**Clamshell test socket for 100-lead flat-pack chips**

**Who needs it**
Test houses plug packaged chips into test and burn-in boards without soldering them. Operators load and unload chips all day, one hand on the socket and a vacuum pen in the other.

**Chip**
- JEDEC metric QFP100: body up to 14.1 × 20.1 × 2.9 mm, 0.65 mm pitch, 30 leads on each long side and 20 on each short side
- Span over the leads 17.9 × 23.9 mm, ±0.25 mm; leads 0.25 to 0.30 mm wide and 0.15 mm thick
- The operator can see where pin 1 goes

**Board (existing, 1.6 mm thick)**
- 100 plated holes, Ø0.7 mm, staggered: rows 14.8 and 18.8 mm apart for the long sides, 18.4 and 22.4 mm apart for the short sides
- Four M2 screws on 29 × 26 mm

**Size and mass**
- Closed: at most 58 mm front to back, 40 mm wide and 30 mm above the board
- At most 40 g, since boards carry many sockets

**Use**
- At least 0.3 N on every lead
- 1 A per lead; at most 50 mΩ from lead to board when new
- Closes with at most 40 N at the lid's front edge
- Opens with one finger, at most 15 N
- The lid rises by itself and stays open at 90° or more
- Survives a careless 50 N push on the open lid or on the opening control, at room temperature
- 5,000 closings

**Environment**
- −60 to +150 °C, in room or oven air
- Soldered and washed once

**Business**
- 5,000 sockets a year
- Factory cost at most €25 each, tooling excluded

---

**What a hundred leads add up to**

I aim for 0.4 N per lead, which leaves a margin over the required 0.3 N. That makes 40 N pushing the lid up. The chip's centre lies 21 mm from the hinge and the catch about 40 mm, so the catch holds 40 × 21 / 40 = 21 N and the hinge the rest. At 1 N per lead, the hand would need 100 × 21 / 43 = 49 N at the lid's front edge, over the 40 N limit.

The other hard case is the 50 N push on the open lid. Its front corner is 49 mm from the hinge, while the stop can only sit about 5.4 mm from it. The stop and the hinge shaft therefore see 50 × 49 / 5.4 = 450 N.

**A contact that fits 0.65 mm pitch and the price**

Spring probes would fit the pitch. At an assumed €0.30 each, though, a hundred cost €30, more than the whole socket may. I choose flat contacts stamped from 0.3 mm strip, standing on edge and flexing in their own plane.

Each is a hairpin on a foot bar, with a tail for the board. The legs are 0.34 mm deep. At the start of the bend, 5.8 mm from the lead, 0.4 N gives 0.4 × 5.8 / (0.3 × 0.34² / 6) = 400 MPa. Hard beryllium copper yields at about 1,000 MPa. A beam estimate gives 0.35 to 0.4 N at 0.5 mm of travel.

The hairpin's 10 mm of 0.1 mm² metal has about 7 mΩ, and the full path about 11 mΩ. Stainless steel has ten times the resistivity and would miss 50 mΩ. The contacts are gold plated.

**Which way the hairpins point**

A foot bar reaches 7.7 mm from its tip. If all four banks pointed outward, the short banks would end 11.8 + 7.7 = 19.5 mm from the centre. That is 39 mm across before any wall, in a 40 mm limit. If all pointed inward, the banks would collide under the chip. So the long banks point outward, toward front and rear, and the short banks inward. The base can then be 34 mm wide.

The board's staggered holes need three tail positions. One hairpin with three tails covers them: 30, 50 and 20 contacts.

**Guiding leads and tips**

Ribs 0.3 mm thick separate the foot bars. A comb with 0.35 mm slots guides a nose on each tip, leaving 0.025 mm on either side.

Four corner posts locate the chip by its outermost leads. At lead height they stand 19.3 and 12.8 mm apart. The 30-lead bank measures 19.15 mm over 0.30 mm leads, so it floats ±0.075 mm. A dot at the front left corner marks pin 1.

**Pressing all four sides evenly**

Rims fixed to the lid would come down at an angle. When the rear rim touched its leads, the front rim would still be about 0.7 mm above its own. I hang a separate pusher on a shaft over the chip's centre, free to rock ±6°. Two light springs hold it parallel to the lid until the leads level it.

Its four rims run between the same posts as the leads, with 0.2 mm of play. They are 3.7 mm deep, which clears the chip's body. The soles begin 8.6 and 11.6 mm from the centre, outside the lead shoulders, and cover 0.35 mm of a nominal foot.

**Latching and letting go**

A latch on the lid hooks 1.2 mm under a ledge at the front of the base. Two coil springs under its rear arm press it home. The lid can travel 0.45 mm past level at its front before it meets the base, so the hook can get under the ledge.

A tab on the latch itself would save a moulding, but pushing it rearward also pushes the lid open, with the contacts behind it. I add a release lever whose paddle is pressed forward and down. That finger force bears the lid down while its toe swings the hook out.

The lever turns 25.8° for the latch's 14°, a ratio of 1.84. With friction of 0.3, the hook resists with 0.3 × 21 × 9.65 = 61 N·mm. The finger needs 61 / 1.84 / 5.1 = 6.5 N.

**Hinge and open stop**

The lid has two 4.4 mm knuckles between pairs of base knuckles, on a 1.6 mm shaft. Heels on the lid meet sloping lands on the base at 103°. Each knuckle takes 225 N. Over two walls of 1.3 × 4.4 mm that is 20 MPa on average, and perhaps 70 MPa at the bore's edge. Glass-filled PPS breaks near 150 MPa when cold. A torsion spring round the shaft raises the lid.

**Materials and processes at 5,000 a year**

- **Base, lid, pusher, latch and lever** are injection moulded in PPS with 40% glass. It stands the oven and the board wash. A polyamide swelling by 0.5% would spread the posts by 0.1 mm and add that to the leads' 0.15 mm float. A zinc lid of about 6 cm³ would weigh 40 g by itself. Moulding asks for 0.6° of draft, cored thick corners and side pins for the bores. Ground blades form the contact slots.
- **Contacts** are stamped in a progressive die and plated on their carrier. Half a million a year pays for the die.
- **Shafts** are hardened 420 stainless steel, all 1.6 mm. Three are grooved bar; the hinge shaft is cold headed, which saves one ring.
- **Springs** are coiled from stainless spring wire.
- **Bought:** seven DIN 6799 E-rings, size 1.2. The screws belong to the board.

**Order of assembly**

1. Press the contacts into the base from above. Barbs grip the floor with 0.1 mm of interference.
2. Put the pusher's springs in the upturned lid, then the pusher, its shaft and two rings.
3. Drop in the latch's springs. Slide the latch in from the front 2.8 mm high, press it down, and add its shaft and rings.
4. Fit the lever, its shaft and rings.
5. Set the torsion spring on the base, bring the lid on, push the hinge shaft in from the left and fit the last ring.

**Check against the brief**

- **Closed size:** met; 51.2 mm long, 35 mm wide over the hinge shaft, under 27 mm high, against 58, 40 and 30 mm.
- **Mass:** met; about 14 cm³ of resin at 1.65 g/cm³ and 7 g of metal make about 30 g, against 40 g.
- **Board holes and screws:** met; 0.45 × 0.3 mm tails, 3 mm long, on the given rows, and 2.2 mm screw holes.
- **Chip fit:** met for the nest; how well the rims press the smallest chip is to be tested.
- **Pin 1:** met by the dot, but the nest also accepts a chip turned by 180°.
- **0.3 N per lead:** to be tested; 0.35 to 0.4 N is calculated at nominal sizes. At 0.35 N only 0.07 mm of travel may be lost, so height tolerances and hot creep must be added up first.
- **1 A and 50 mΩ:** to be tested; the metal takes about 11 mΩ and the touching faces add the rest.
- **Closing force:** to be tested. Snapping in takes about 0.65 mm of contact travel because the shaft play must be taken up: 52 × 21 / 43 = 25 N, plus about 3 N for the latch.
- **Opening force:** to be tested; about 7 N calculated.
- **Lid angle:** met, 103°. The spring's lift is to be tested once its preload is set: closing adds only about 4 N·mm, roughly the moment of the lid's weight.
- **50 N pushes:** to be tested; the knuckles' calculated stress leaves a margin at room temperature if the gating keeps weld lines out of their loaded walls. The lever's stress must still be worked out. Hot resin is weaker, so an open lid should not be leaned on in the oven.
- **Temperature and 5,000 closings:** to be tested.
- **Soldering and washing:** to be tested; PPS melts near 280 °C, but flux must stay out of the contact slots.
- **€25:** not costed; it needs quotes for the plated contacts and a time for pressing them in. Stamped contacts, moulded bodies and one shaft diameter serve it.

Three points stay open. The soles' 0.35 mm cover shrinks to about 0.03 mm on the smallest chip with the narrowest leads and all play to one side, which a moulding error can use up. The play at posts and rims must shrink, and both must be measured on the first shots. The ledge bears about 0.7 mm behind the latch shaft, so the load tries to open the latch with 15 N·mm; the springs roughly balance that and friction has to supply the margin, until stronger springs outweigh the load alone. Open, the lid leans about 25 mm behind the closed outline, over whatever stands there; the buyer has yet to be asked what does.

design.py (build123d, millimetres) builds the pieces and their assembly, and ends with product, the parts list, where each made piece names the folder of its shop programs. Its other words: bodies: what moves as one, the first standing still; joins: how the copies of a body hold; joints: a tree, each at 0 in the pose drawn; holds_by: the pair that keeps a setting, or hand, or load; flexible: thin and springy; stops: copies that meet at the end of a range; followers: pushed along until they touch; springs: their two ends; order: each copy with the way it comes from, and how far; show: about six seconds of the product at work; stands: false if it is held, hung or bolted down; mounted: what a wall, door or bench holds; bends: pressed aside as the other moves; part_of: the larger machine; yearly: how many are made in a year; spec: the ratings, loads, sizes and flows of such a product.

FILE: design.py
"""Clamshell test and burn-in socket for a 100-lead QFP, 14 x 20 mm."""
from math import asin, cos, degrees, radians, sin, tan

from build123d import *


DRAFT = 0.6
CORNER_R = 0.5

# Nest for a JEDEC metric QFP100: body 14 x 20, leads 17.9 x 23.9 over the tips
PITCH, LONG_BANK, SHORT_BANK = 0.65, 30, 20
LEAD_T = 0.15
TIP_X, TIP_Y, TIP_Z = 11.8, 8.8, 7
STROKE, CONTACT_N = 0.5, 0.4  # deflection and rated force of a contact under a latched chip
NEST_X, NEST_Y = 9.61, 6.36  # feet of the posts; at the tips they stand 19.3 and 12.8 apart, for leads up to 0.4 wide
POST = [(NEST_X, 7.25), (10.25, 7.25), (10.25, NEST_Y), (12.3, NEST_Y), (12.3, 9.7), (NEST_X, 9.7)]
POST_Z, POST_LEAD_H, POST_LEAD_ANGLE = 8.3, 1.7, 18  # the lead-in gathers 0.6, twice the play of the shafts

# Board face: tails for 0.7 holes in staggered rows, four M2 screws
LONG_ROWS, SHORT_ROWS = (7.4, 9.4), (11.2, 9.2)  # from the middle
TAIL_L, TAIL_W = 3, 0.45
SCREW_D, SCREW_X, SCREW_Y = 2.2, 29, 26
RECESS_W, RECESS_Z = 5, 4.4

# Contact: x runs from the tip toward the hairpin, heights from the base's underside
STRIP_T = 0.3  # spring-hard, yielding at 1000 MPa or more
TIP_L, TIP_ROOT = 1.3, 1.1
HAIRPIN_X = 5.8
BEAM_W, HAIRPIN_R, BEND_EXTRA, ROOT_X, ROOT_W, ROOT_GAP = 0.34, 0.55, 0.08, 1.5, 0.9, 0.45
FOOT_FROM, FOOT_TO = -1.25, 7.7
FOOT_Z, FOOT_H = 3, 0.8
HAIRPIN_Z = FOOT_Z + FOOT_H + ROOT_GAP + BEAM_W + HAIRPIN_R
NOSE = [(-TIP_L / 2, 6.1), (-1.05, 6.1), (FOOT_FROM, 5.05), (0, 5.05)]  # it lands on the foot bar before the hairpin yields
SHANK_W, BARB, BARB_L, BARB_Z = 0.8, 0.07, 0.5, 1.8  # 0.1 tight over the barbs
PUNCH_R = 0.15

# Ribs between the foot bars rise to a comb in which the noses slide; x as for the contact
SLOT_W, SLOT_PLAY, SHANK_PLAY, SLOT_LEAD = 0.35, 0.05, 0.02, 0.05  # formed by ground blades, to 0.01 in width
COMB_FROM, COMB_TO, COMB_Z, RIB_Z = -2.2, -0.8, 5.9, 3.5  # they stand 0.5 out of thick resin, so they fill

# Shafts, with grooves for E-rings DIN 6799 1.2
SHAFT_D, BORE_D, SHAFT_CHAMFER = 1.6, 1.75, 0.2
GROOVE_D = 1.2
GROOVE_W = 0.4  # the narrowest grooving blade
RING_D, RING_T, RING_GAP, RING_RELIEF_D, RING_TAB = 3, 0.3, 1, 1.9, 0.6
HEAD_D, HEAD_H = 2.7, 0.7
HINGE_GROOVE, HINGE_END = 16, 18  # from the middle to the groove and to the end
LATCH_GROOVE, LATCH_END = 13.7, 15.8
LEVER_GROOVE, LEVER_END = 13.2, 14.4
PUSHER_GROOVE, PUSHER_END = 15.4, 16.6

# Base
WIDTH, BASE_H, BASE_FRONT, BASE_REAR = 34, 7.4, -20.5, 18.8
FLOOR_Z = 3.7
LONG_BAY, SHORT_BAY, WINDOW = (21.4, 33.6), (28.6, 14), (5, 12.2)
RELIEF, RELIEF_H = (24.4, 33), 0.6
BASE_CORES = [(13.9, -18, 3, 2.2, 5.5), (14.3, -8.6, 2.4, 1.6, 5.5), (14.3, 8.6, 2.4, 1.6, 5.5),
              (15, 0, 1.5, 12, 4.4), (3.1, 19.8, 4.6, 3.2, 2.2)]  # x, y, width, length, depth
MARK_D, MARK_H, MARK_AT = 2.4, 0.3, (-13.9, -18)  # the dot at the corner of pin 1
PAD_D, PAD_H, PAD_GRID = 1.8, 0.1, (29.4, 17.4)  # ejector pads
CATCH_W, CATCH_WALL, CATCH_TIP = 20.2, -18.3, -20.1
LEDGE_Z, CATCH_LAND, CATCH_ANGLE = 2.6, 0.2, 32

# Hinge
OVERTRAVEL = 0.45  # between the level lid and the base, so that the hook always gets under its ledge
HINGE_Y, HINGE_Z, HINGE_W = 21, BASE_H + OVERTRAVEL, 31
KNUCKLE_R, INNER_R, BARREL_FROM = 2.2, 1.7, 5.9
KNUCKLE_FROM, KNUCKLE_TO, SIDE_PLAY = 8.4, 12.8, 0.1  # the lid's part of each barrel
KNUCKLE_X, KNUCKLE_W = (KNUCKLE_FROM + KNUCKLE_TO) / 2, KNUCKLE_TO - KNUCKLE_FROM
SHELF_Z, STOP_Y, KNUCKLE_ROOM = 4, 25, 0.4
OPEN = 103  # degrees
# The heel's sole points at the hinge, as far above level when shut as it lies below on its land when open
HEEL = [Vector(reach, 0).rotate(Axis.Z, OPEN / 2) for reach in (4.8, 6.1)]

# Lid: heights from its underside
LID_FRONT, LID_REAR, LID_H, WALL = -18.4, 17.6, 8.7, 1.8
POCKET = (27.6, 22)
NOTCH_W, NOTCH_Y = 7.5, 13.7
HEEL_H = 1.5
BAY_W = 17.4
BAY_REAR, REST_W = -12.6, 12
LID_CORES = [(12.8, -14.4, 4.8, 3.2), (7.4, 14.3, 3.6, 3), (13.6, 14.3, 3.2, 3)]  # x, y, width, length
RING_SEAT_X, RING_SEAT_W = 15.2, 4.6
LATCH_AT, LEVER_AT = (-20.2, 4.4), (-22.2, 13.6)
PUSHER_AT = (0, 4.7)
EAR_X, EAR_H, EAR_BACK, EAR_LEAN = 13.5, 17, -16.8, 2
EAR_TIP = (-24.8, EAR_H)
EAR_ROUNDS = {(-18.1, EAR_H): 1.5, (-24.6, 10): 12, (-22.4, 2.8): 2.3}  # crest, brow and nose from the side, with radii
EAR_GAP, EAR_STEP_Z, SLEEVE_R = 15.6, 11.8, 1.7
PEG_X, PEG_Y, PEG_W, PEG_H = 6.1, -19.6, 1.8, 2.2  # the lever's finger rests on these
EAR_SLOT_X, EAR_SLOT_W, EAR_SLOT_Z, EAR_SLOT_FLOOR = 10.7, 2, (6.2, 16), -21.3

# Pusher: heights from its shaft
PUSHER_W, PUSHER_L, PUSHER_WALL = 26, 20, 1.5
RIM_X, RIM_Y, RIM_T, RIM_R = 11.6, 8.6, 1.3, 0.5  # the soles begin outside the legs of a chip of 18.15 x 24.15 with feet of 0.7
LONG_RIM, SHORT_RIM = 19.1, 12.6  # their ends run between the posts with 0.2 of play, which centres the pusher within 0.1
PLATE_Z, BOSS_R, BOSS_X, ROCK = -2.5, 1.7, 13.6, 6
# The rims reach down by the stroke, and by the play that the shafts take up under load
RIM_Z = TIP_Z + LEAD_T - STROKE - 2 * (BORE_D - SHAFT_D) - HINGE_Z - PUSHER_AT[1]

# Latch and release lever: side outlines about their shafts. The lever's toe pushes the latch's spur back
LATCH_W, LATCH_SWING, HOOK_REACH, LEG_BACK, HUB_R = 16.8, 14, 1.3, -0.1, 1.8
HOOK_Z = LEDGE_Z - HINGE_Z - LATCH_AT[1]
HOOK = [(LEG_BACK, HOOK_Z), (HOOK_REACH, HOOK_Z), (HOOK_REACH, -10.1), (0.3, -11.4), (-2.1, -11.4)]
LIP = [(-2.1, -2.6), (-2.5, -2.3), (-2.5, 1.7), (-5.7, 2.3), (-5.7, 3.6)]
SPUR = [(-1.25, 3), (-1.25, 6.9), (0.4, 7), (0.75, 3)]
SPUR_W, LATCH_LIFT = 11.4, 2.8  # it passes between the pegs, so the latch goes in above its free springs
ARM_END, ARM_FOOT, ARM_SEAT = 6.5, 1.5, 2
ARM = [(ARM_END, 3.6), (ARM_END, ARM_FOOT), (5.7, ARM_FOOT), (5.7, ARM_SEAT), (2.7, ARM_SEAT), (2.7, ARM_FOOT), (HUB_R, ARM_FOOT)]
LEVER_W, LEVER_SWING, BEAD_AT, BEAD_R, TOE_R = 14.3, 25.8, (-3.1, 4.1), 0.9, 0.6
PADDLE = [(-0.8, 2.1), (-2.5, 4.5), (-3, 3.8)]
TOE = [(-0.7, -4.1), (0.7, -4.1)]
FINGER = [(0.7, -1.8), (1.8, -0.7), (1.8, 0.35), (4.3, 0.35), (4.3, 1.8)]
EDGE_R = 0.2

# Springs
WIRE_D, COIL_R, COIL_PITCH, COILS = 0.4, 1.15, 0.43, 14
BASE_LEG, LID_LEG, LEG_GROOVE_W = 3.8, 9.3, 1
WRAP = COILS * 360 + 180 - OPEN
COIL_L = COIL_PITCH * WRAP / 360
SPRING_D, SPRING_WIRE, SPRING_X, SPRING_Y = 2.4, 0.3, 3.6, -16
WELL_D, WELL_Z, WELL_BOSS = 2.7, 1, 4.3
SPRING_L = LATCH_AT[1] + ARM_SEAT - WELL_Z
# One spring before and one behind the pusher's shaft hold it parallel to the lid, until the leads level it
SEAT_Y, ROOF_SEAT, PLATE_SEAT = 6.5, 7.7, -1.6  # floors of the seats in lid and pusher
PUSHER_SPRING_L = ROOF_SEAT - PUSHER_AT[1] - PLATE_SEAT

SIDES = (-1, 1)
INNER_TAIL, MIDDLE_TAIL, FAR_TAIL = LONG_ROWS[0] - TIP_Y, LONG_ROWS[1] - TIP_Y, TIP_X - SHORT_ROWS[1]
# Place, count and alternating tails of each bank. Hairpins point outward in the long banks, inward in the short
BANKS = [(Rot(Z=turn) * place, count, tails) for turn in (0, 180) for place, count, tails in (
    (Pos(0, TIP_Y) * Rot(Z=90), LONG_BANK, (MIDDLE_TAIL, INNER_TAIL)), (Pos(TIP_X, 0) * Rot(Z=180), SHORT_BANK, (FAR_TAIL, MIDDLE_TAIL)))]


def row(bank, count):
    """Places at the pitch, centred on a bank."""
    return [bank * Pos(0, (i - (count - 1) / 2) * PITCH) for i in range(count)]


def stations(tail):
    """Places of the contacts with this tail."""
    return [place for bank, count, tails in BANKS for i, place in enumerate(row(bank, count)) if tails[i % 2] == tail]


def foot_from(tail):
    """Where the foot bar begins: under the nose, or over a tail that lies beyond it."""
    return min(FOOT_FROM, tail - SHANK_W / 2 - BARB)


def strip(width, y0, y1, x=0, mode=Mode.ADD):
    """Sketches a rectangle from y0 to y1, in the middle or as a pair at +-x."""
    with Locations(*{(s * x, (y0 + y1) / 2) for s in SIDES}):
        Rectangle(width, y1 - y0, mode=mode)


def bores(*centres):
    """Cuts shaft bores along x."""
    with Locations(*[(0, *centre) for centre in centres]):
        Cylinder(BORE_D / 2, 2 * WIDTH, rotation=(0, 90, 0), mode=Mode.SUBTRACT)


def nearest(point):
    """The corner of the open sketch that lies nearest to a point."""
    return vertices().sort_by_distance((*point, 0))[0]


def make_base():
    with BuildPart() as base:
        with BuildSketch():
            strip(WIDTH, BASE_FRONT, BASE_REAR)
            fillet(vertices(), CORNER_R)
        extrude(amount=BASE_H, taper=DRAFT)
        # The rear wall leaves room for the lid's knuckles
        with BuildSketch(Plane.XY.offset(SHELF_Z)):
            strip(KNUCKLE_W + 2 * KNUCKLE_ROOM, HINGE_Y - KNUCKLE_R - KNUCKLE_ROOM, WIDTH, KNUCKLE_X)
        extrude(amount=BASE_H, taper=-DRAFT, mode=Mode.SUBTRACT)
        add(base_hinge())
        # Latch recess, drafted both ways from the ledge. The catch follows the latch's draft, so the hook bears across its width
        add(under_catch(), mode=Mode.SUBTRACT)
        extrude(under_catch().faces().sort_by(Axis.Z)[-1], BASE_H, taper=-DRAFT, mode=Mode.SUBTRACT)
        with BuildSketch(Plane.YZ), Locations((CATCH_TIP, LEDGE_Z)):
            reach = CATCH_WALL + EDGE_R - CATCH_TIP
            Polygon((0, 0), (reach, 0), (reach, CATCH_LAND + reach / tan(radians(CATCH_ANGLE))), (0, CATCH_LAND), align=None)
        mirror(extrude(amount=LONG_BAY[0] / 2, taper=-DRAFT), about=Plane.YZ)
        # Contact bays and screw recesses
        with BuildSketch(Plane.XY.offset(FLOOR_Z)):
            RectangleRounded(*LONG_BAY, CORNER_R)
            Rectangle(2 * (TIP_X - FOOT_FROM + SLOT_PLAY), SHORT_BANK * PITCH)
        with BuildSketch(Plane.XY.offset(COMB_Z)):
            RectangleRounded(*SHORT_BAY, CORNER_R)
        with BuildSketch(Plane.XY.offset(RECESS_Z)):
            with GridLocations(SCREW_X + RECESS_W, SCREW_Y, 2, 2):
                SlotCenterToCenter(RECESS_W, RECESS_W)
        extrude(amount=BASE_H, taper=-DRAFT, mode=Mode.SUBTRACT)
        with BuildSketch():
            Rectangle(*WINDOW)
            with GridLocations(SCREW_X, SCREW_Y, 2, 2):
                Circle(SCREW_D / 2)
        extrude(amount=BASE_H, taper=-DRAFT, mode=Mode.SUBTRACT)
        # A trough for the foot bars of each bank
        with BuildSketch(Plane.XY.offset(FOOT_Z)):
            for bank, count, tails in BANKS:
                start = foot_from(min(tails))
                with Locations(bank * Pos((start + FOOT_TO) / 2, 0)):
                    Rectangle(FOOT_TO - start + 2 * SLOT_PLAY, count * PITCH)
        extrude(amount=FLOOR_Z - FOOT_Z, mode=Mode.SUBTRACT)
        # The same faces of the corner posts guide the outermost leads and the ends of the pusher's rims
        with BuildPart():
            with BuildSketch(Plane.XY.offset(FOOT_Z)):
                Polygon(*POST, align=None)
            extrude(amount=POST_Z - FOOT_Z, taper=DRAFT)
            extrude(faces().sort_by(Axis.Z)[-1], POST_LEAD_H, taper=POST_LEAD_ANGLE)
            mirror(about=Plane.YZ)
            mirror(about=Plane.XZ)
        # Relief round the tails, and cores under the thick rims
        with BuildSketch():
            RectangleRounded(*RELIEF, 2)
        extrude(amount=RELIEF_H, taper=DRAFT, mode=Mode.SUBTRACT)
        for x, y, width, length, depth in BASE_CORES:
            with BuildSketch(), Locations((-x, y), (x, y)):
                RectangleRounded(width, length, CORNER_R)
            extrude(amount=depth, taper=DRAFT, mode=Mode.SUBTRACT)
        with Locations((*MARK_AT, BASE_H)):
            Hole(MARK_D / 2, MARK_H)
        with Locations((0, 0, BASE_H)), GridLocations(*PAD_GRID, 2, 2):
            Hole(PAD_D / 2, PAD_H)
        # Seat of the torsion spring's leg
        with BuildSketch(Plane.XY.offset(HINGE_Z - COIL_R - WIRE_D / 2)), Locations((-COIL_L / 2, 0)):
            strip(LEG_GROOVE_W, LONG_BAY[1] / 2, BASE_REAR)
        extrude(amount=BASE_H, mode=Mode.SUBTRACT)
        bores((HINGE_Y, HINGE_Z))
        # Ribs keep the contacts apart and upright; in the long banks a block behind every other contact joins them in pairs
        rib = base_rib()
        with Locations(*[place for bank, count, _ in BANKS for place in row(bank, count - 1)]):
            add(rib)
        with Locations(*[place * Pos(COMB_FROM, 0, FOOT_Z) for place in stations(MIDDLE_TAIL)]):
            Box(FOOT_FROM - SLOT_PLAY - COMB_FROM, PITCH, COMB_Z - FOOT_Z, align=(Align.MIN, Align.CENTER, Align.MIN))
        # A hole for each shank
        with BuildSketch():
            with Locations(*[place * Pos(tail, 0) for tail in (INNER_TAIL, MIDDLE_TAIL, FAR_TAIL) for place in stations(tail)]):
                Rectangle(SHANK_W + 2 * SHANK_PLAY, SLOT_W)
        extrude(amount=FOOT_Z, mode=Mode.SUBTRACT)
    return base.part


def under_catch():
    """The room for the hook under the ledge."""
    with BuildPart() as room:
        with BuildSketch():
            strip(CATCH_W, BASE_FRONT - 1, CATCH_WALL)
        extrude(amount=LEDGE_Z, taper=DRAFT)
    return room.part


def base_rib():
    """The rib between two contacts; its top edges lead them in."""
    end = FOOT_TO + SLOT_PLAY
    with BuildPart() as rib:
        with BuildSketch(Plane.XZ):
            Polygon((COMB_FROM, FOOT_Z), (end, FOOT_Z), (end, RIB_Z), (COMB_TO + SLOT_LEAD, RIB_Z),
                    (COMB_TO, COMB_Z), (COMB_FROM, COMB_Z), align=None)
        extrude(amount=(PITCH - SLOT_W) / 2, both=True)
        chamfer(edges().filter_by(Axis.X).filter_by_position(Axis.Z, RIB_Z - SLOT_LEAD, TIP_Z), SLOT_LEAD)
    return rib.part


def base_hinge():
    """The shelf behind the base, with four knuckles and the lands that stop the open lid."""
    slope, lean = tan(radians(OPEN / 2)), HINGE_Z * tan(radians(DRAFT))
    with BuildPart() as hinge:
        with BuildSketch(Plane.YZ):
            with Locations((HINGE_Y, HINGE_Z)):
                Circle(KNUCKLE_R)
            Polygon((LID_REAR, 0), (STOP_Y, 0), (STOP_Y, HINGE_Z - (STOP_Y - HINGE_Y) * slope), (HINGE_Y, HINGE_Z),
                    (HINGE_Y, BASE_H), (LID_REAR, BASE_H), align=None)
            fillet(nearest((BASE_REAR, BASE_H)), 2 * CORNER_R)
        extrude(amount=HINGE_W / 2, both=True)
        # The back of each knuckle runs down to the land
        with BuildSketch():
            strip(HINGE_W, HINGE_Y, HINGE_Y + KNUCKLE_R + lean)
        extrude(amount=HINGE_Z, taper=DRAFT)
        with BuildSketch():
            strip(HINGE_W, 0, STOP_Y)
            strip(2 * BARREL_FROM, HINGE_Y + KNUCKLE_R, WIDTH, mode=Mode.SUBTRACT)
        extrude(amount=2 * BASE_H, taper=DRAFT, mode=Mode.INTERSECT)
        # Gaps for the lid's knuckles and between the barrels
        with BuildSketch(Plane.XY.offset(SHELF_Z)):
            strip(KNUCKLE_W + 2 * SIDE_PLAY, 0, WIDTH, KNUCKLE_X)
            strip(2 * BARREL_FROM, 0, WIDTH)
        extrude(amount=BASE_H, taper=-DRAFT, mode=Mode.SUBTRACT)
        # The inner knuckles run on, slimmer, as far as the spring
        with BuildSketch(Plane.YZ), Locations((HINGE_Y, HINGE_Z)):
            Circle(INNER_R)
            Trapezoid(2 * (INNER_R + lean), HINGE_Z, 90 - DRAFT, align=(Align.CENTER, Align.MAX))
        extrude(amount=BARREL_FROM + EDGE_R, both=True)
        with BuildSketch(Plane.XY.offset(SHELF_Z)):
            strip(NOTCH_W, 0, WIDTH)
        extrude(amount=BASE_H, taper=-DRAFT, mode=Mode.SUBTRACT)
    return hinge.part


def make_contact(tail):
    foot_top, beam_z = FOOT_Z + FOOT_H, HAIRPIN_Z + HAIRPIN_R
    half = [(TAIL_W / 4, -TAIL_L), (TAIL_W / 2, TAIL_W - TAIL_L), (TAIL_W / 2, RELIEF_H - TAIL_W), (SHANK_W / 2, RELIEF_H),
            (SHANK_W / 2, BARB_Z - BARB_L), (SHANK_W / 2 + BARB, BARB_Z), (SHANK_W / 2, BARB_Z + BARB / 2), (SHANK_W / 2, FOOT_Z)]
    with BuildPart() as contact:
        with BuildSketch():
            # Hairpin, thickest in its bend; both legs flex
            for x, radius, mode in ((HAIRPIN_X + BEND_EXTRA, HAIRPIN_R + BEAM_W, Mode.ADD), (HAIRPIN_X, HAIRPIN_R, Mode.SUBTRACT)):
                with Locations((x, HAIRPIN_Z)):
                    Circle(radius, mode=mode)
                    Rectangle(x, 2 * radius, align=(Align.MAX, Align.CENTER), mode=mode)
            Rectangle(ROOT_X, HAIRPIN_Z, align=Align.MIN, mode=Mode.SUBTRACT)
            # Its root on the foot bar
            with Locations((ROOT_X, foot_top)):
                Rectangle(ROOT_W, ROOT_GAP, align=Align.MIN)
            with Locations((ROOT_X + ROOT_W, foot_top + ROOT_GAP / 2)):
                Circle(ROOT_GAP / 2, mode=Mode.SUBTRACT)
            with Locations((foot_from(tail), FOOT_Z)):
                Rectangle(FOOT_TO - foot_from(tail), FOOT_H, align=Align.MIN)
            # Tip, with a nose that stays in the comb; then barbed shank and tail
            throat = (NOSE[-1][0], beam_z)
            Polygon(*NOSE, throat, (TIP_ROOT, beam_z), (TIP_L / 2, TIP_Z), (-TIP_L / 2, TIP_Z), align=None)
            fillet([*vertices().group_by(Axis.Y)[-1], *map(nearest, [*NOSE, throat, (TIP_ROOT, beam_z + BEAM_W)])], PUNCH_R)
            Polygon(*[(tail + x, z) for x, z in half], *[(tail - x, z) for x, z in half[::-1]], align=None)
        extrude(amount=STRIP_T / 2, both=True)
    return contact.part


def make_lid():
    swing = radians(LATCH_SWING)
    stop_z = LATCH_AT[1] + ARM_FOOT * cos(swing) - ARM_END * sin(swing)
    with BuildPart() as lid:
        with BuildSketch():
            strip(WIDTH, LID_FRONT, LID_REAR)
            fillet(vertices(), CORNER_R)
        extrude(amount=LID_H, taper=DRAFT)
        # From below: the pusher's pocket, and the seats of its springs and of the torsion spring's leg
        with BuildSketch():
            RectangleRounded(*POCKET, CORNER_R)
        extrude(amount=LID_H - WALL, taper=DRAFT, mode=Mode.SUBTRACT)
        with GridLocations(0, 2 * SEAT_Y, 1, 2):
            Hole(WELL_D / 2, ROOF_SEAT)
        with BuildSketch(), Locations((COIL_L / 2, 0)):
            strip(LEG_GROOVE_W, 0, LID_REAR)
        extrude(amount=COIL_R + WIRE_D / 2, mode=Mode.SUBTRACT)
        # From above: spring notch, latch bay and ring seats
        with BuildSketch():
            strip(NOTCH_W, NOTCH_Y, HINGE_Y)
        with BuildSketch(Plane.XY.offset(WALL)):
            strip(BAY_W, -WIDTH, BAY_REAR)
            strip(RING_SEAT_W, -RING_SEAT_W / 2, RING_SEAT_W / 2, RING_SEAT_X + RING_SEAT_W / 2)
            fillet(vertices(), CORNER_R)
        extrude(amount=LID_H, taper=-DRAFT, mode=Mode.SUBTRACT)
        # The bay's floor is open beside the ears, whose inner faces draw downward
        with BuildSketch():
            strip(2 * EAR_SLOT_X, -WIDTH, EAR_BACK)
        extrude(amount=LID_H, mode=Mode.SUBTRACT)
        for feature in (lid_ear(), lid_knuckle()):
            add(feature)
            mirror(feature, about=Plane.YZ)
        # Cores in the thick corners leave a rib in line with each knuckle
        for x, y, width, length in LID_CORES:
            with BuildSketch(Plane.XY.offset(WALL)), Locations((-x, y), (x, y)):
                RectangleRounded(width, length, CORNER_R)
            extrude(amount=LID_H, taper=-DRAFT, mode=Mode.SUBTRACT)
        # The latch rests against a ledge; the tops of its spring wells end its swing
        with BuildSketch():
            strip(REST_W, LATCH_AT[0] + LEG_BACK, BAY_REAR)
        extrude(amount=WALL, taper=DRAFT)
        with BuildSketch(Plane.XY.offset(WALL)):
            strip(WELL_BOSS, SPRING_Y - WELL_BOSS / 2, BAY_REAR + WELL_D / 2, SPRING_X)
            fillet(vertices(), 2 * CORNER_R)
        extrude(amount=stop_z - WALL, taper=DRAFT)
        with BuildSketch(Plane.XY.offset(WELL_Z)), Locations(*[(s * SPRING_X, SPRING_Y) for s in SIDES]):
            Circle(WELL_D / 2)
        extrude(amount=LID_H, taper=-DRAFT, mode=Mode.SUBTRACT)
        bores((HINGE_Y, 0), PUSHER_AT, LATCH_AT, LEVER_AT)
    return lid.part


def ear_outline():
    """An ear from the side."""
    with BuildSketch(Plane.YZ) as outline:
        crest, brow, nose = EAR_ROUNDS
        Polygon((LID_FRONT, 0), (EAR_BACK, 0), (EAR_BACK, LID_H), crest, EAR_TIP, brow, nose, align=None)
        for corner, radius in EAR_ROUNDS.items():
            fillet(nearest(corner), radius)
    return outline.sketch


def ear_section():
    """The right ear from the front. It steps in above the latch, to guide the narrower lever."""
    slope = tan(radians(DRAFT))
    with BuildSketch(Plane.XZ) as outline:
        Polygon((BAY_W / 2, 0), (EAR_X, 0), (EAR_X - EAR_H * tan(radians(EAR_LEAN)), EAR_H),
                (EAR_GAP / 2 + (EAR_H - EAR_STEP_Z) * slope, EAR_H), (EAR_GAP / 2, EAR_STEP_Z),
                (BAY_W / 2 - EAR_STEP_Z * slope, EAR_STEP_Z), align=None)
    return outline.sketch


def lid_ear():
    """The right one of the two slotted ears that carry latch and lever."""
    with BuildPart() as ear:
        extrude(ear_outline(), EAR_X)
        extrude(ear_section(), WIDTH, mode=Mode.INTERSECT)
        add(ear_slot(), mode=Mode.SUBTRACT)
        with Locations((PEG_X, PEG_Y, EAR_STEP_Z)):
            Box(BAY_W / 2 - PEG_X, PEG_W, PEG_H, align=Align.MIN)
    return ear.part


def ear_slot():
    """The slot in the right ear's front face, which leaves a sleeve round the lever's shaft."""
    with BuildPart() as slot:
        with BuildSketch(Plane.XZ.offset(-EAR_SLOT_FLOOR)), Locations((EAR_SLOT_X, sum(EAR_SLOT_Z) / 2)):
            Rectangle(EAR_SLOT_W, EAR_SLOT_Z[1] - EAR_SLOT_Z[0])
        extrude(amount=LID_H, taper=-DRAFT)
        with BuildSketch(Plane.YZ), Locations(LEVER_AT):
            Circle(SLEEVE_R)
            Rectangle(SLEEVE_R, 2 * SLEEVE_R, align=(Align.MIN, Align.CENTER))
        extrude(amount=EAR_X, mode=Mode.SUBTRACT)
    return slot.part


def lid_knuckle():
    """The right hinge knuckle; its heel is the stop of the open lid."""
    with BuildPart() as knuckle:
        with BuildSketch(Plane.YZ), Locations((HINGE_Y, 0)):
            root = LID_REAR - CORNER_R - HINGE_Y
            Circle(KNUCKLE_R)
            Polygon((root, 0), (KNUCKLE_R, 0), *HEEL, (HEEL[1].X - HEEL_H * tan(radians(DRAFT)), HEEL[1].Y + HEEL_H), (root, LID_H), align=None)
            fillet(nearest((HINGE_Y - KNUCKLE_R, 0)), CORNER_R)
        extrude(amount=WIDTH / 2)
        with BuildSketch(), Locations((KNUCKLE_X, 0)):
            strip(KNUCKLE_W, 0, WIDTH)
        extrude(amount=LID_H, both=True, taper=DRAFT, mode=Mode.INTERSECT)
    return knuckle.part


def make_pusher():
    # The frame's top edges meet the lid's roof at each end of the rock
    top = (LID_H - WALL - PUSHER_AT[1] - PUSHER_L / 2 * sin(radians(ROCK))) / cos(radians(ROCK))
    flare = 2 * (PLATE_Z - RIM_Z) * tan(radians(DRAFT))
    with BuildPart() as pusher:
        # Four rims that bear on the lead feet
        with BuildSketch(Plane.XY.offset(RIM_Z)):
            with GridLocations(0, 2 * RIM_Y + RIM_T, 1, 2):
                Rectangle(LONG_RIM, RIM_T)
            with GridLocations(2 * RIM_X + RIM_T, 0, 2, 1):
                Rectangle(RIM_T, SHORT_RIM)
        extrude(amount=PLATE_Z - RIM_Z, taper=-DRAFT)
        soles = edges().group_by(Axis.Z)[0]
        fillet([soles.sort_by(axis)[end] for axis in (Axis.X, Axis.Y) for end in (0, -1)], RIM_R)
        # Plate with a stiffening frame, its corners cut away over the posts
        for z, inset, taper, mode in ((PLATE_Z, 0, DRAFT, Mode.ADD), (PLATE_Z + PUSHER_WALL, 2 * PUSHER_WALL, -DRAFT, Mode.SUBTRACT)):
            for width, length in ((PUSHER_W, SHORT_RIM + flare), (LONG_RIM + flare, PUSHER_L)):
                with BuildSketch(Plane.XY.offset(z)):
                    Rectangle(width - inset, length - inset)
                extrude(amount=top - z, taper=taper, mode=mode)
        with BuildSketch(Plane.YZ.offset(BOSS_X)):
            Circle(BOSS_R)
            Rectangle(2 * BOSS_R, -PLATE_Z, align=(Align.CENTER, Align.MAX))
        mirror(extrude(amount=-2 * PUSHER_WALL), about=Plane.YZ)
        with GridLocations(0, 2 * SEAT_Y, 1, 2):
            Hole(WELL_D / 2, -PLATE_SEAT)
        bores((0, 0))
    return pusher.part


def make_latch():
    with BuildPart() as latch:
        with BuildSketch(Plane.YZ):
            outline = HOOK + LIP + ARM + [(HUB_R, -HUB_R), (LEG_BACK, -HUB_R)]
            Polygon(*outline[::-1], align=None)
            for corner in outline:
                fillet(nearest(corner), HUB_R - EDGE_R if corner == (HUB_R, -HUB_R) else EDGE_R)
        extrude(amount=LATCH_W / 2, taper=DRAFT)
        with BuildSketch(Plane.YZ):
            Polygon(*SPUR[::-1], align=None)
            fillet([nearest(corner) for corner in SPUR[1:3]], EDGE_R)
        extrude(amount=SPUR_W / 2, taper=DRAFT)
        fillet(edges(Select.NEW), EDGE_R)
        mirror(about=Plane.YZ)
        bores((0, 0))
    return latch.part


def make_release_lever():
    with BuildPart() as lever:
        with BuildSketch(Plane.YZ):
            Polygon(*PADDLE, *TOE, *FINGER, align=None)
            fillet([nearest(corner) for corner in (*TOE, PADDLE[0])], TOE_R)
            fillet([nearest(corner) for corner in FINGER[::2]], EDGE_R)
            with Locations(BEAD_AT):
                Circle(BEAD_R)
        mirror(extrude(amount=LEVER_W / 2, taper=DRAFT), about=Plane.YZ)
        bores((0, 0))
    return lever.part


def make_shaft(groove, end):
    with BuildPart() as shaft:
        Cylinder(SHAFT_D / 2, 2 * end)
        chamfer(edges().filter_by(GeomType.CIRCLE), SHAFT_CHAMFER)
        with BuildSketch(Plane.XZ), Locations(*[(GROOVE_D / 2, s * (groove + GROOVE_W / 2)) for s in SIDES]):
            Rectangle(SHAFT_D, GROOVE_W, align=(Align.MIN, Align.CENTER))
        revolve(mode=Mode.SUBTRACT)
    return shaft.part


def make_latch_shaft():
    return make_shaft(LATCH_GROOVE, LATCH_END)


def make_lever_shaft():
    return make_shaft(LEVER_GROOVE, LEVER_END)


def make_pusher_shaft():
    return make_shaft(PUSHER_GROOVE, PUSHER_END)


def make_hinge_shaft():
    with BuildPart() as shaft:
        with Locations((0, 0, -HINGE_W / 2)):
            Cylinder(SHAFT_D / 2, HINGE_W / 2 + HINGE_END, align=(Align.CENTER, Align.CENTER, Align.MIN))
            Cylinder(HEAD_D / 2, HEAD_H, align=(Align.CENTER, Align.CENTER, Align.MAX))
        chamfer(edges().sort_by(Axis.Z)[-1], SHAFT_CHAMFER)
        fillet(edges().sort_by(Axis.Z)[0], EDGE_R)
        with BuildSketch(Plane.XZ), Locations((GROOVE_D / 2, HINGE_GROOVE)):
            Rectangle(SHAFT_D, GROOVE_W, align=Align.MIN)
        revolve(mode=Mode.SUBTRACT)
    return shaft.part


def make_e_ring():
    with BuildPart() as ring:
        with BuildSketch():
            Circle(RING_D / 2)
            Circle(RING_RELIEF_D / 2, mode=Mode.SUBTRACT)
            with PolarLocations(RING_D / 4, 3, start_angle=90):
                Rectangle(RING_TAB, RING_TAB)
            Circle(GROOVE_D / 2, mode=Mode.SUBTRACT)
            Rectangle(RING_GAP, RING_D, align=(Align.CENTER, Align.MAX), mode=Mode.SUBTRACT)
            Polygon((0, 0), (-RING_RELIEF_D, -RING_D), (RING_RELIEF_D, -RING_D), align=None, mode=Mode.SUBTRACT)
        extrude(amount=RING_T / 2, both=True)
    return ring.part


def make_lid_spring():
    with BuildPart() as spring:
        with BuildLine():
            coil = Helix(COIL_PITCH, COIL_L, COIL_R)
            leg = Line((COIL_R, -BASE_LEG), coil @ 0)
            Line(coil @ 1, coil @ 1 + Vector(0, LID_LEG).rotate(Axis.Z, WRAP))
        with BuildSketch(Plane(leg @ 0, z_dir=leg % 0)):
            Circle(WIRE_D / 2)
        sweep(is_frenet=True)
    return spring.part


def coil_spring(length):
    with BuildPart() as spring:
        with BuildSketch():
            Circle(SPRING_D / 2)
            Circle(SPRING_D / 2 - SPRING_WIRE, mode=Mode.SUBTRACT)
        extrude(amount=length)
    return spring.part


def make_latch_spring():
    return coil_spring(SPRING_L)


def make_pusher_spring():
    return coil_spring(PUSHER_SPRING_L)


ON_BASE = Pos(0, 0, TAIL_L)
ON_HINGE = ON_BASE * Pos(0, HINGE_Y, HINGE_Z)
ON_LID = ON_HINGE * Rot(X=-OPEN) * Pos(0, -HINGE_Y, 0)
ON_PUSHER, ON_LATCH, ON_LEVER = (ON_LID * Pos(0, *at) for at in (PUSHER_AT, LATCH_AT, LEVER_AT))
ACROSS = Location(Plane.YZ)

if __name__ == "__main__":
    inner, middle, far = make_contact(INNER_TAIL), make_contact(MIDDLE_TAIL), make_contact(FAR_TAIL)
    ring, latch_spring, pusher_spring = make_e_ring(), make_latch_spring(), make_pusher_spring()
    grooves = [(on, s * (x + GROOVE_W / 2)) for on, x in ((ON_PUSHER, PUSHER_GROOVE), (ON_LATCH, LATCH_GROOVE), (ON_LEVER, LEVER_GROOVE)) for s in SIDES]
    assembly = Compound(children=[
        ON_BASE * make_base(),  # Base-1
        *[ON_BASE * place * Rot(X=90) * inner for place in stations(INNER_TAIL)],  # Contact A
        *[ON_BASE * place * Rot(X=90) * middle for place in stations(MIDDLE_TAIL)],  # Contact B
        *[ON_BASE * place * Rot(X=90) * far for place in stations(FAR_TAIL)],  # Contact C
        ON_LID * make_lid(),  # Lid-1
        ON_PUSHER * make_pusher(),  # Pusher-1
        ON_LATCH * make_latch(),  # Latch-1
        ON_LEVER * make_release_lever(),  # Release lever-1
        ON_HINGE * ACROSS * make_hinge_shaft(),  # Hinge shaft-1
        ON_PUSHER * ACROSS * make_pusher_shaft(),  # Pusher shaft-1
        ON_LATCH * ACROSS * make_latch_shaft(),  # Latch shaft-1
        ON_LEVER * ACROSS * make_lever_shaft(),  # Lever shaft-1
        *[on * Pos(X=x) * ACROSS * ring for on, x in grooves],  # E-ring
        ON_HINGE * Pos(X=HINGE_GROOVE + GROOVE_W / 2) * Rot(X=-90) * ACROSS * ring,  # E-ring-7
        ON_HINGE * Pos(X=-COIL_L / 2) * Rot(Y=90) * make_lid_spring(),  # Lid spring-1
        *[ON_LID * Pos(s * SPRING_X, SPRING_Y, WELL_Z) * latch_spring for s in SIDES],  # Latch spring
        *[ON_PUSHER * Pos(0, s * SEAT_Y, PLATE_SEAT) * pusher_spring for s in SIDES],  # Pusher spring
    ])


def point(on, x=0, y=0, z=0):
    return [round(v, 3) for v in (on * Pos(x, y, z)).position]


CONTACTS = [f"Contact {kind}-{i + 1}" for kind, tail in zip("ABC", (INNER_TAIL, MIDDLE_TAIL, FAR_TAIL)) for i in range(len(stations(tail)))]
SHUT = round(OPEN + degrees(asin((HINGE_Z - BASE_H) / (HINGE_Y - LID_FRONT))), 2)  # the lid meets the base
LID_UP = [0, round(sin(radians(OPEN)), 4), round(cos(radians(OPEN)), 4)]
LID_AHEAD = [0, -LID_UP[2], LID_UP[1]]
RINGS = {"Pusher shaft-1": ["E-ring-1", "E-ring-2"], "Latch shaft-1": ["E-ring-3", "E-ring-4"],
         "Lever shaft-1": ["E-ring-5", "E-ring-6"], "Hinge shaft-1": ["E-ring-7"]}
RESIN = {"material": "PPS-GF40", "finish": "black plastic"}
GOLD = {"material": "beryllium copper", "finish": "gold", "flexible": True}  # C17200, mill-hardened to TM08
STEEL = {"material": "stainless steel 420", "finish": "stainless steel"}  # hardened
SPRING_STEEL = {"material": "stainless spring steel 301", "finish": "stainless steel"}


def hang(piece, shaft, *moves):
    """The steps that hang a piece in the lid; each move is a way and a length, from its place outward."""
    return [{"put": [piece], "path": [[round(length * v, 3) for v in way] for way, length in moves]},
            {"put": [shaft], "from": [-1, 0, 0], "travel": 40},
            {"put": RINGS[shaft], "from": LID_UP, "travel": 20}]


product = {
    "name": "QFP100 clamshell test socket",
    "yearly": 5000,
    "pieces": {
        "Base": {"folder": "base", **RESIN},
        "Lid": {"folder": "lid", **RESIN},
        "Pusher": {"folder": "pusher", **RESIN},
        "Latch": {"folder": "latch", **RESIN},
        "Release lever": {"folder": "release_lever", **RESIN},
        "Contact A": {"folder": "contact_a", **GOLD},
        "Contact B": {"folder": "contact_b", **GOLD},
        "Contact C": {"folder": "contact_c", **GOLD},
        "Hinge shaft": {"folder": "hinge_shaft", **STEEL},
        "Pusher shaft": {"folder": "pusher_shaft", **STEEL},
        "Latch shaft": {"folder": "latch_shaft", **STEEL},
        "Lever shaft": {"folder": "lever_shaft", **STEEL},
        "Lid spring": {"folder": "lid_spring", **SPRING_STEEL},
        "Latch spring": {"folder": "latch_spring", **SPRING_STEEL},
        "Pusher spring": {"folder": "pusher_spring", **SPRING_STEEL},
        "E-ring": {"bought": "DIN6799 1.2", **SPRING_STEEL, "grams": 0.01, "flexible": True},
    },
    "bodies": {
        "base": ["Base-1"],
        "lid": ["Lid-1", "Lid spring-1", "Latch spring-1", "Latch spring-2", "Pusher spring-1", "Pusher spring-2",
                "Pusher shaft-1", "Latch shaft-1", "Lever shaft-1", *[f"E-ring-{i + 1}" for i in range(6)]],
        "pusher": ["Pusher-1"],
        "latch": ["Latch-1"],
        "lever": ["Release lever-1"],
    },
    # The contacts hold by barbs that bite into the resin, not by a grip all round
    "joins": [*[[contact, "Base-1", "press"] for contact in CONTACTS],
              *[[ring, shaft, "snap"] for shaft, rings in RINGS.items() for ring in rings]],
    "joints": [
        {"name": "lid", "type": "hinge", "on": "base", "moves": "lid", "at": point(ON_HINGE), "axis": [1, 0, 0],
         "range": [0, SHUT]},
        {"name": "pusher", "type": "hinge", "on": "lid", "moves": "pusher", "at": point(ON_PUSHER), "axis": [1, 0, 0],
         "range": [-ROCK, ROCK]},
        {"name": "latch", "type": "hinge", "on": "lid", "moves": "latch", "at": point(ON_LATCH), "axis": [-1, 0, 0],
         "range": [0, LATCH_SWING]},
        # A finger holds the lever down; the latch's springs bring it back
        {"name": "lever", "type": "hinge", "on": "lid", "moves": "lever", "at": point(ON_LEVER), "axis": [1, 0, 0],
         "range": [0, LEVER_SWING], "holds_by": "hand"},
    ],
    "stops": [
        {"joint": "lid", "at": 0, "between": ["Lid-1", "Base-1"]},
        {"joint": "lid", "at": SHUT, "between": ["Lid-1", "Base-1"]},
        {"joint": "pusher", "at": ROCK, "between": ["Pusher-1", "Lid-1"]},
        {"joint": "pusher", "at": -ROCK, "between": ["Pusher-1", "Lid-1"]},
        {"joint": "latch", "at": 0, "between": ["Latch-1", "Lid-1"]},
        {"joint": "lever", "at": 0, "between": ["Release lever-1", "Lid-1"]},
        # The lever stops against the latch once the latch's arm has landed on the lid
        {"joint": "lever", "at": LEVER_SWING, "between": ["Release lever-1", "Latch-1"]},
    ],
    "followers": [{"joint": "latch", "between": ["Latch-1", "Base-1", "Release lever-1"], "toward": -1}],
    "bends": [[contact, "Pusher-1"] for contact in CONTACTS],
    "springs": [
        {"copy": "Lid spring-1", "from": ["base", point(ON_HINGE, -COIL_L / 2, -BASE_LEG, -COIL_R)],
         "to": ["lid", point(ON_LID, COIL_L / 2, HINGE_Y - LID_LEG, COIL_R)]},
        *[{"copy": f"Latch spring-{i + 1}", "from": ["lid", point(ON_LID, s * SPRING_X, SPRING_Y, WELL_Z)],
           "to": ["latch", point(ON_LID, s * SPRING_X, SPRING_Y, WELL_Z + SPRING_L)]} for i, s in enumerate(SIDES)],
        *[{"copy": f"Pusher spring-{i + 1}", "from": ["lid", point(ON_LID, 0, s * SEAT_Y, ROOF_SEAT)],
           "to": ["pusher", point(ON_PUSHER, 0, s * SEAT_Y, PLATE_SEAT)]} for i, s in enumerate(SIDES)],
    ],
    "order": [
        {"put": ["Base-1"]},
        # Each contact is cut from its plated carrier and pressed home by its tip and the far end of its foot bar
        {"put": CONTACTS, "from": [0, 0, 1], "travel": 15},
        {"group": "lid", "steps": [
            {"put": ["Lid-1"]},
            {"put": ["Pusher spring-1", "Pusher spring-2"], "from": [-v for v in LID_UP], "travel": 20},
            *hang("Pusher-1", "Pusher shaft-1", (LID_UP, -25)),
            {"put": ["Latch spring-1", "Latch spring-2"], "from": LID_UP, "travel": 20},
            *hang("Latch-1", "Latch shaft-1", (LID_UP, LATCH_LIFT), (LID_AHEAD, 25)),
            *hang("Release lever-1", "Lever shaft-1", (LID_UP, 25))]},
        {"put": ["Lid spring-1"], "from": [0, 0, 1], "travel": 15},
        {"put": ["@lid"], "from": LID_AHEAD, "travel": 20},
        {"put": ["Hinge shaft-1"], "from": [-1, 0, 0], "travel": 40},
        {"put": RINGS["Hinge shaft-1"], "from": [0, 1, 0], "travel": 10},
    ],
    "show": [
        {"move": {"lid": OPEN - 10}, "seconds": 1.6},
        {"move": {"lid": OPEN + 0.1}, "seconds": 1.4},
        {"move": {"lever": LEVER_SWING}, "seconds": 1},
        {"move": {"lid": OPEN - 20}, "seconds": 0.6},
        {"move": {"lever": 0}, "seconds": 0.4},
        {"move": {"lid": 0}, "seconds": 1.2},
    ],
    "stands": False,
    "mounted": ["Base-1"],  # by the soldered tails and four M2 screws that belong to the board
    "part_of": "burn-in board",
    "spec": {
        "size": [WIDTH / 2 + HINGE_END, None, None],
        "grams": 30,
        "range_c": [-60, 150],
        "mates": [["Base-1", "QFP100 nest, 14 x 20, pitch 0.65", point(ON_BASE, z=TIP_Z), [0, 0, 1]],
                  ["Base-1", f"holes {SCREW_X}x{SCREW_Y}", point(ON_BASE), [0, 0, -1]]],
        # The contacts load the pusher only while the lid is latched, not while it stands open
        "loads": [{"on": "Pusher-1", "newtons": CONTACT_N * len(CONTACTS), "way": LID_UP},
                  {"joint": "lid", "newtons": 50}, {"joint": "lever", "newtons": 50}],
        "work": [{"drive": "lever", "by": "finger", "out": "latch", "travel": LATCH_SWING, "newtons": 60}],
    },
}
